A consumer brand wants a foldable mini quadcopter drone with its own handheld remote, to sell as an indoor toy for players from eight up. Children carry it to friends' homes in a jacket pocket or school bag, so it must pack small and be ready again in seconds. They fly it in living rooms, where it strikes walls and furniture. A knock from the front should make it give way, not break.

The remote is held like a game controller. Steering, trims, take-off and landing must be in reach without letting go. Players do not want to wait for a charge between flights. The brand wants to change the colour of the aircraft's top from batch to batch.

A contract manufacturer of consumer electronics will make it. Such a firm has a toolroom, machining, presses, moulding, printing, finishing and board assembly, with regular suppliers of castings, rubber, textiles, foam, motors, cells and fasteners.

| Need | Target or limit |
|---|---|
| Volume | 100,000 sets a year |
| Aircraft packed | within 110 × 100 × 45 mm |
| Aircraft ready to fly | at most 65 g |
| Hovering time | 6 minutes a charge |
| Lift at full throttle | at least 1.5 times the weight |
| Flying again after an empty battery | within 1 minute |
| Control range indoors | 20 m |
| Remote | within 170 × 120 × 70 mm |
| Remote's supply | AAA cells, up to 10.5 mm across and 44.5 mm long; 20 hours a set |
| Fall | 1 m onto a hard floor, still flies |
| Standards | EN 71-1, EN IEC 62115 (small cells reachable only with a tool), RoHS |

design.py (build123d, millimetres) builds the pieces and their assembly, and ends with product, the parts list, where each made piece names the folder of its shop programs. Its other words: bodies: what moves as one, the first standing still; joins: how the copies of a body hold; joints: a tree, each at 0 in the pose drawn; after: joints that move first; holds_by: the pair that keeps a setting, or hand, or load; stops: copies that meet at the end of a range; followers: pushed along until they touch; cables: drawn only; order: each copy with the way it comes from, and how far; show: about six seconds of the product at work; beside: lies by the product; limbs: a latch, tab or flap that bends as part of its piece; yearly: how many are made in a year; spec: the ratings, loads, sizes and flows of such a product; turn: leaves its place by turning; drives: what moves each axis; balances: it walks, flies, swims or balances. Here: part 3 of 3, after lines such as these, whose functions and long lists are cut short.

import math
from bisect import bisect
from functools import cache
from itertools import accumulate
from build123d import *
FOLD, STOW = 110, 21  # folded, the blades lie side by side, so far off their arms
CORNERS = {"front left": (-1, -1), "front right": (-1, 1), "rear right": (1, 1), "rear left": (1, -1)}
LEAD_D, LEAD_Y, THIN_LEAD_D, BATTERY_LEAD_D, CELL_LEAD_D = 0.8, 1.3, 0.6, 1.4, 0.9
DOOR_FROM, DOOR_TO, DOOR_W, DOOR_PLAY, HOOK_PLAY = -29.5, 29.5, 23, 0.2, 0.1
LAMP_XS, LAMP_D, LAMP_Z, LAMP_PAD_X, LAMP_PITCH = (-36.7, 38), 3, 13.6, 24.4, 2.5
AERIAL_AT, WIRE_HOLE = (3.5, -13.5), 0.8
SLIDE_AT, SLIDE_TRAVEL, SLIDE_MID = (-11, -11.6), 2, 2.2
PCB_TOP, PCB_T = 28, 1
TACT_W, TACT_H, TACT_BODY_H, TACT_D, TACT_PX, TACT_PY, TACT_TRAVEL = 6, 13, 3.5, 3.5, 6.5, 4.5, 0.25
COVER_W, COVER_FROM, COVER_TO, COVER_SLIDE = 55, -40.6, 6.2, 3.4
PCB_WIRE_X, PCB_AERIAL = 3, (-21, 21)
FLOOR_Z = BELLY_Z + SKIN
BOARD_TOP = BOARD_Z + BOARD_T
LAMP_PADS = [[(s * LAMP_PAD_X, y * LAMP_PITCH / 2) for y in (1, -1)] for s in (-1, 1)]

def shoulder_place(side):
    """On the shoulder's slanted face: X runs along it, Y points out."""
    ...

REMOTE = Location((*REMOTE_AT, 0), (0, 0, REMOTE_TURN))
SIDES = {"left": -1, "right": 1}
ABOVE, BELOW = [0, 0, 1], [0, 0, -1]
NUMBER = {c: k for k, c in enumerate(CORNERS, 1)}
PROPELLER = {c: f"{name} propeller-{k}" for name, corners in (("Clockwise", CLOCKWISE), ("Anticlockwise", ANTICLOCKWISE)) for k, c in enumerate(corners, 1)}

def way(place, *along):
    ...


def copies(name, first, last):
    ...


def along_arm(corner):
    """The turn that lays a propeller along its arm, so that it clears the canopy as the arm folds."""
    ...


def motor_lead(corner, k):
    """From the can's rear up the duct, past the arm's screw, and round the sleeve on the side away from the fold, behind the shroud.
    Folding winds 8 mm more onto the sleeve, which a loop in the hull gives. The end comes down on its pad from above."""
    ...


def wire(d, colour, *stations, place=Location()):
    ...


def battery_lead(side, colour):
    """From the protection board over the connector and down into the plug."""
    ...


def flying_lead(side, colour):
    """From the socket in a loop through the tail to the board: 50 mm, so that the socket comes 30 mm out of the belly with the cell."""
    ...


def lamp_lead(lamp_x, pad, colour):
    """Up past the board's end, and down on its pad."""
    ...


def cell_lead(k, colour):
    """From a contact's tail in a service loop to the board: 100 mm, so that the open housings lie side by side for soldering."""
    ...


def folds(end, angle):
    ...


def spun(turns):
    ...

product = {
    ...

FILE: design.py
    # Aircraft: VBAT, 3.7 V, 3.2 A in hover and 7.4 A at full throttle, from the battery (10.8 A) through its plug (9 A) and a flying lead to the flight board.
    #   Cell and connector come out of the belly to be parted. The battery is charged outside the aircraft on a USB lead, which is left out
    #   Each motor hangs on two leads between VBAT and its own MOSFET (Q1 to Q4, 5 A), with a flyback diode.
    #   The whole return passes a shunt: the controller holds it under 9 A, and stops the motors within 0.2 s of a rotor being blocked.
    #   Motor and lamp leads are soldered in from above once the board is screwed down. A dab of hot melt relieves each joint; drawn bare
    #   Each lamp hangs on two leads between VBAT and its resistor, 10 mA, switched by Q5 and Q6.
    #   +3V0, 40 mA, from the regulator behind the slide switch: controller, radio, motion and pressure sensors, all on the board.
    #   With the slide switch off, the gates' pull-downs hold all four motors off; the remote's landing button stops them by radio.
    # Remote: 3 V, 30 mA (90 while it beeps), from two AAA cells in series through two leads, a resettable fuse, a polarity guard and the latching switch; sticks, buttons, buzzer and radio are on its board.
    "cables": [
        *(motor_lead(c, k) for c in CORNERS for k in (0, 1)),
        *(lead(s, colour) for lead in (battery_lead, flying_lead) for s, colour in ((1, "red"), (-1, "black"))),
        *(lamp_lead(x, pad, colour) for x, pads in zip(LAMP_XS, LAMP_PADS) for pad, colour in zip(pads, ("red", "black"))),
        wire(THIN_LEAD_D, "white", ((*AERIAL_AT, BOARD_TOP), ABOVE), ((AERIAL_AT[0] + 3, AERIAL_AT[1], BOARD_TOP + 3), (1, 0, 0)), ((AERIAL_AT[0] + 29, AERIAL_AT[1], BOARD_TOP + 3), (1, 0, 0))),
        *(cell_lead(k, colour) for k, colour in enumerate(("red", "black"))),
        wire(CELL_LEAD_D, "white", ((*PCB_AERIAL, PCB_TOP), ABOVE), ((PCB_AERIAL[0] + 3.5, PCB_AERIAL[1] + 2, PCB_TOP + 3.5), (1, 0, 0)), ((PCB_AERIAL[0] + 29, PCB_AERIAL[1] + 2, PCB_TOP + 3.5), (1, 0, 0)), place=REMOTE),
    ],
    "order": [
        {"put": ["Lower body-1"]},
        *(step for c, k in NUMBER.items() for step in (
            {"group": f"{c} arm", "steps": [{"put": [f"Arm-{k}"]}, {"put": [f"Motor-{k}", f"Motor shaft-{k}"], "from": BELOW, "travel": 20}, {"put": [f"Arm cover-{k}"], "from": BELOW, "travel": 12},
                                            {"put": [f"Small screw-{k}"], "from": BELOW, "travel": 25}]},
            {"put": [f"@{c} arm"], "from": ABOVE, "travel": 32})),
        {"put": ["Nose lamp-1", "Tail lamp-1"], "from": ABOVE, "travel": 25},
        {"group": "flight board", "steps": [{"put": ["Flight board-1"]}, {"put": ["Slide switch-1", "Slide lever-1"], "from": ABOVE, "travel": 10}, {"put": copies("Board pad", 1, 3), "from": ABOVE, "travel": 10},
                                            {"put": ["Switch knob-1"], "from": [0, -1, 0], "travel": 10}, {"put": ["Sensor foam-1"], "from": ABOVE, "travel": 10}]},
        {"put": ["@flight board"], "from": ABOVE, "travel": 20},
        {"put": copies("Flange screw", 1, 3), "from": ABOVE, "travel": 20},
        {"group": "lid", "steps": [{"put": ["Upper frame-1"]}, {"put": ["Canopy-1"], "from": ABOVE, "travel": 10}, {"put": copies("Small screw", 9, 12), "from": BELOW, "travel": 15}]},
        {"put": ["@lid"], "from": ABOVE, "travel": 20},
        {"put": copies("Small screw", 5, 8), "from": BELOW, "travel": 30},
        {"group": "connector", "steps": [{"put": ["Battery socket-1"]}, {"put": ["Battery plug-1"], "from": [0, 1, 0], "travel": 10}]},
        {"put": ["@connector"], "from": BELOW, "travel": 25},
        {"put": ["Battery-1"], "from": BELOW, "travel": 25},
        {"group": "door", "steps": [{"put": ["Battery door-1"]}, {"put": ["Battery pad-1"], "from": ABOVE, "travel": 10}]},
        {"put": ["@door"], "turn": {"at": [DOOR_TO, 0, FLOOR_Z], "axis": [0, -1, 0], "angle": 12}, "path": [[-2, 0, -0.4], [0, 0, -20]]},
        {"put": ["Small screw-13"], "from": BELOW, "travel": 15},
        {"put": list(PROPELLER.values()), "from": ABOVE, "travel": 15},
        {"group": "remote board", "steps": [
            {"put": ["Remote board-1"]},
            *({"put": [f"{name}-{k}" for name in unit], "from": side, "travel": 10} for unit, count, side in (
                (("Stick module", "Stick yoke", "Stick shaft"), 2, ABOVE), (("Push switch", "Push plunger"), 8, ABOVE), (("Power switch", "Power stem"), 1, ABOVE), (("Side switch", "Side plunger"), 2, BELOW)) for k in range(1, count + 1)),
            {"put": [*copies("Small button", 1, 8), "Power button-1", *copies("Stick dome", 1, 2)], "from": ABOVE, "travel": 15},
            *({"put": [f"Shoulder button-{k}"], "from": way(REMOTE * shoulder_place(s), 0, 1, 0), "travel": 15} for k, s in enumerate(SIDES.values(), 1))]},
        {"group": "remote top", "steps": [{"put": ["Remote top-1"]}, {"put": ["@remote board"], "from": BELOW, "travel": 50}, {"put": copies("Remote screw", 4, 7), "from": BELOW, "travel": 25},
                                          {"put": copies("Stick cap", 1, 2), "from": ABOVE, "travel": 15}]},
        {"group": "remote", "steps": [
            {"put": ["Remote bottom-1"]}, {"put": [*copies("Cell contact", 1, 2), "Bridge contact-1"], "from": ABOVE, "travel": 25}, {"put": copies("Remote screw", 1, 3), "from": ABOVE, "travel": 20},
            {"put": ["@remote top"], "from": ABOVE, "travel": 20}, {"put": copies("Remote screw", 8, 11), "from": BELOW, "travel": 35}, {"put": copies("Cell", 1, 2), "from": BELOW, "travel": 15},
            {"put": ["Cell cover-1"], "path": [way(REMOTE, 0, -COVER_SLIDE, 0), [0, 0, -10]]}, {"put": ["Remote screw-12"], "from": BELOW, "travel": 15}]},
        {"put": ["@remote"], "from": [0, 1, 0], "travel": 60},
    ],
    "show": [
        {"move": {f"{c} rotor": along_arm(c) + sy * STOW for c, (_, sy) in CORNERS.items()}, "seconds": 0.3},
        {"move": folds("rear", FOLD), "seconds": 0.6}, {"move": folds("front", FOLD), "seconds": 0.7},
        {"move": folds("front", 0), "seconds": 0.6}, {"move": folds("rear", 0), "seconds": 0.5},
        {"move": {"power slide": SLIDE_TRAVEL, "power button": 1.5}, "light": True, "seconds": 0.4},
        {"move": {**spun(3), "climb stick": -20}, "seconds": 0.8, "steady": True},
        {"move": {**spun(8), "climb stick": 0, "yaw stick": 20, "pitch stick": -20}, "seconds": 0.9, "steady": True},
        {"move": {**spun(13), "yaw stick": 0, "pitch stick": 0, "roll stick": 20}, "seconds": 0.9, "steady": True},
        {"move": {**spun(15), "roll stick": 0, "button 1": TACT_TRAVEL}, "seconds": 0.6},
    ],
    # Grams are those of the pieces as drawn: 59.5 for the aircraft, 125 for the remote with its cells. Watts and hours are those of hovering.
    "spec": {"grams": 185, "volts": 3.7, "watts": 12, "run_hours": 0.106},
}
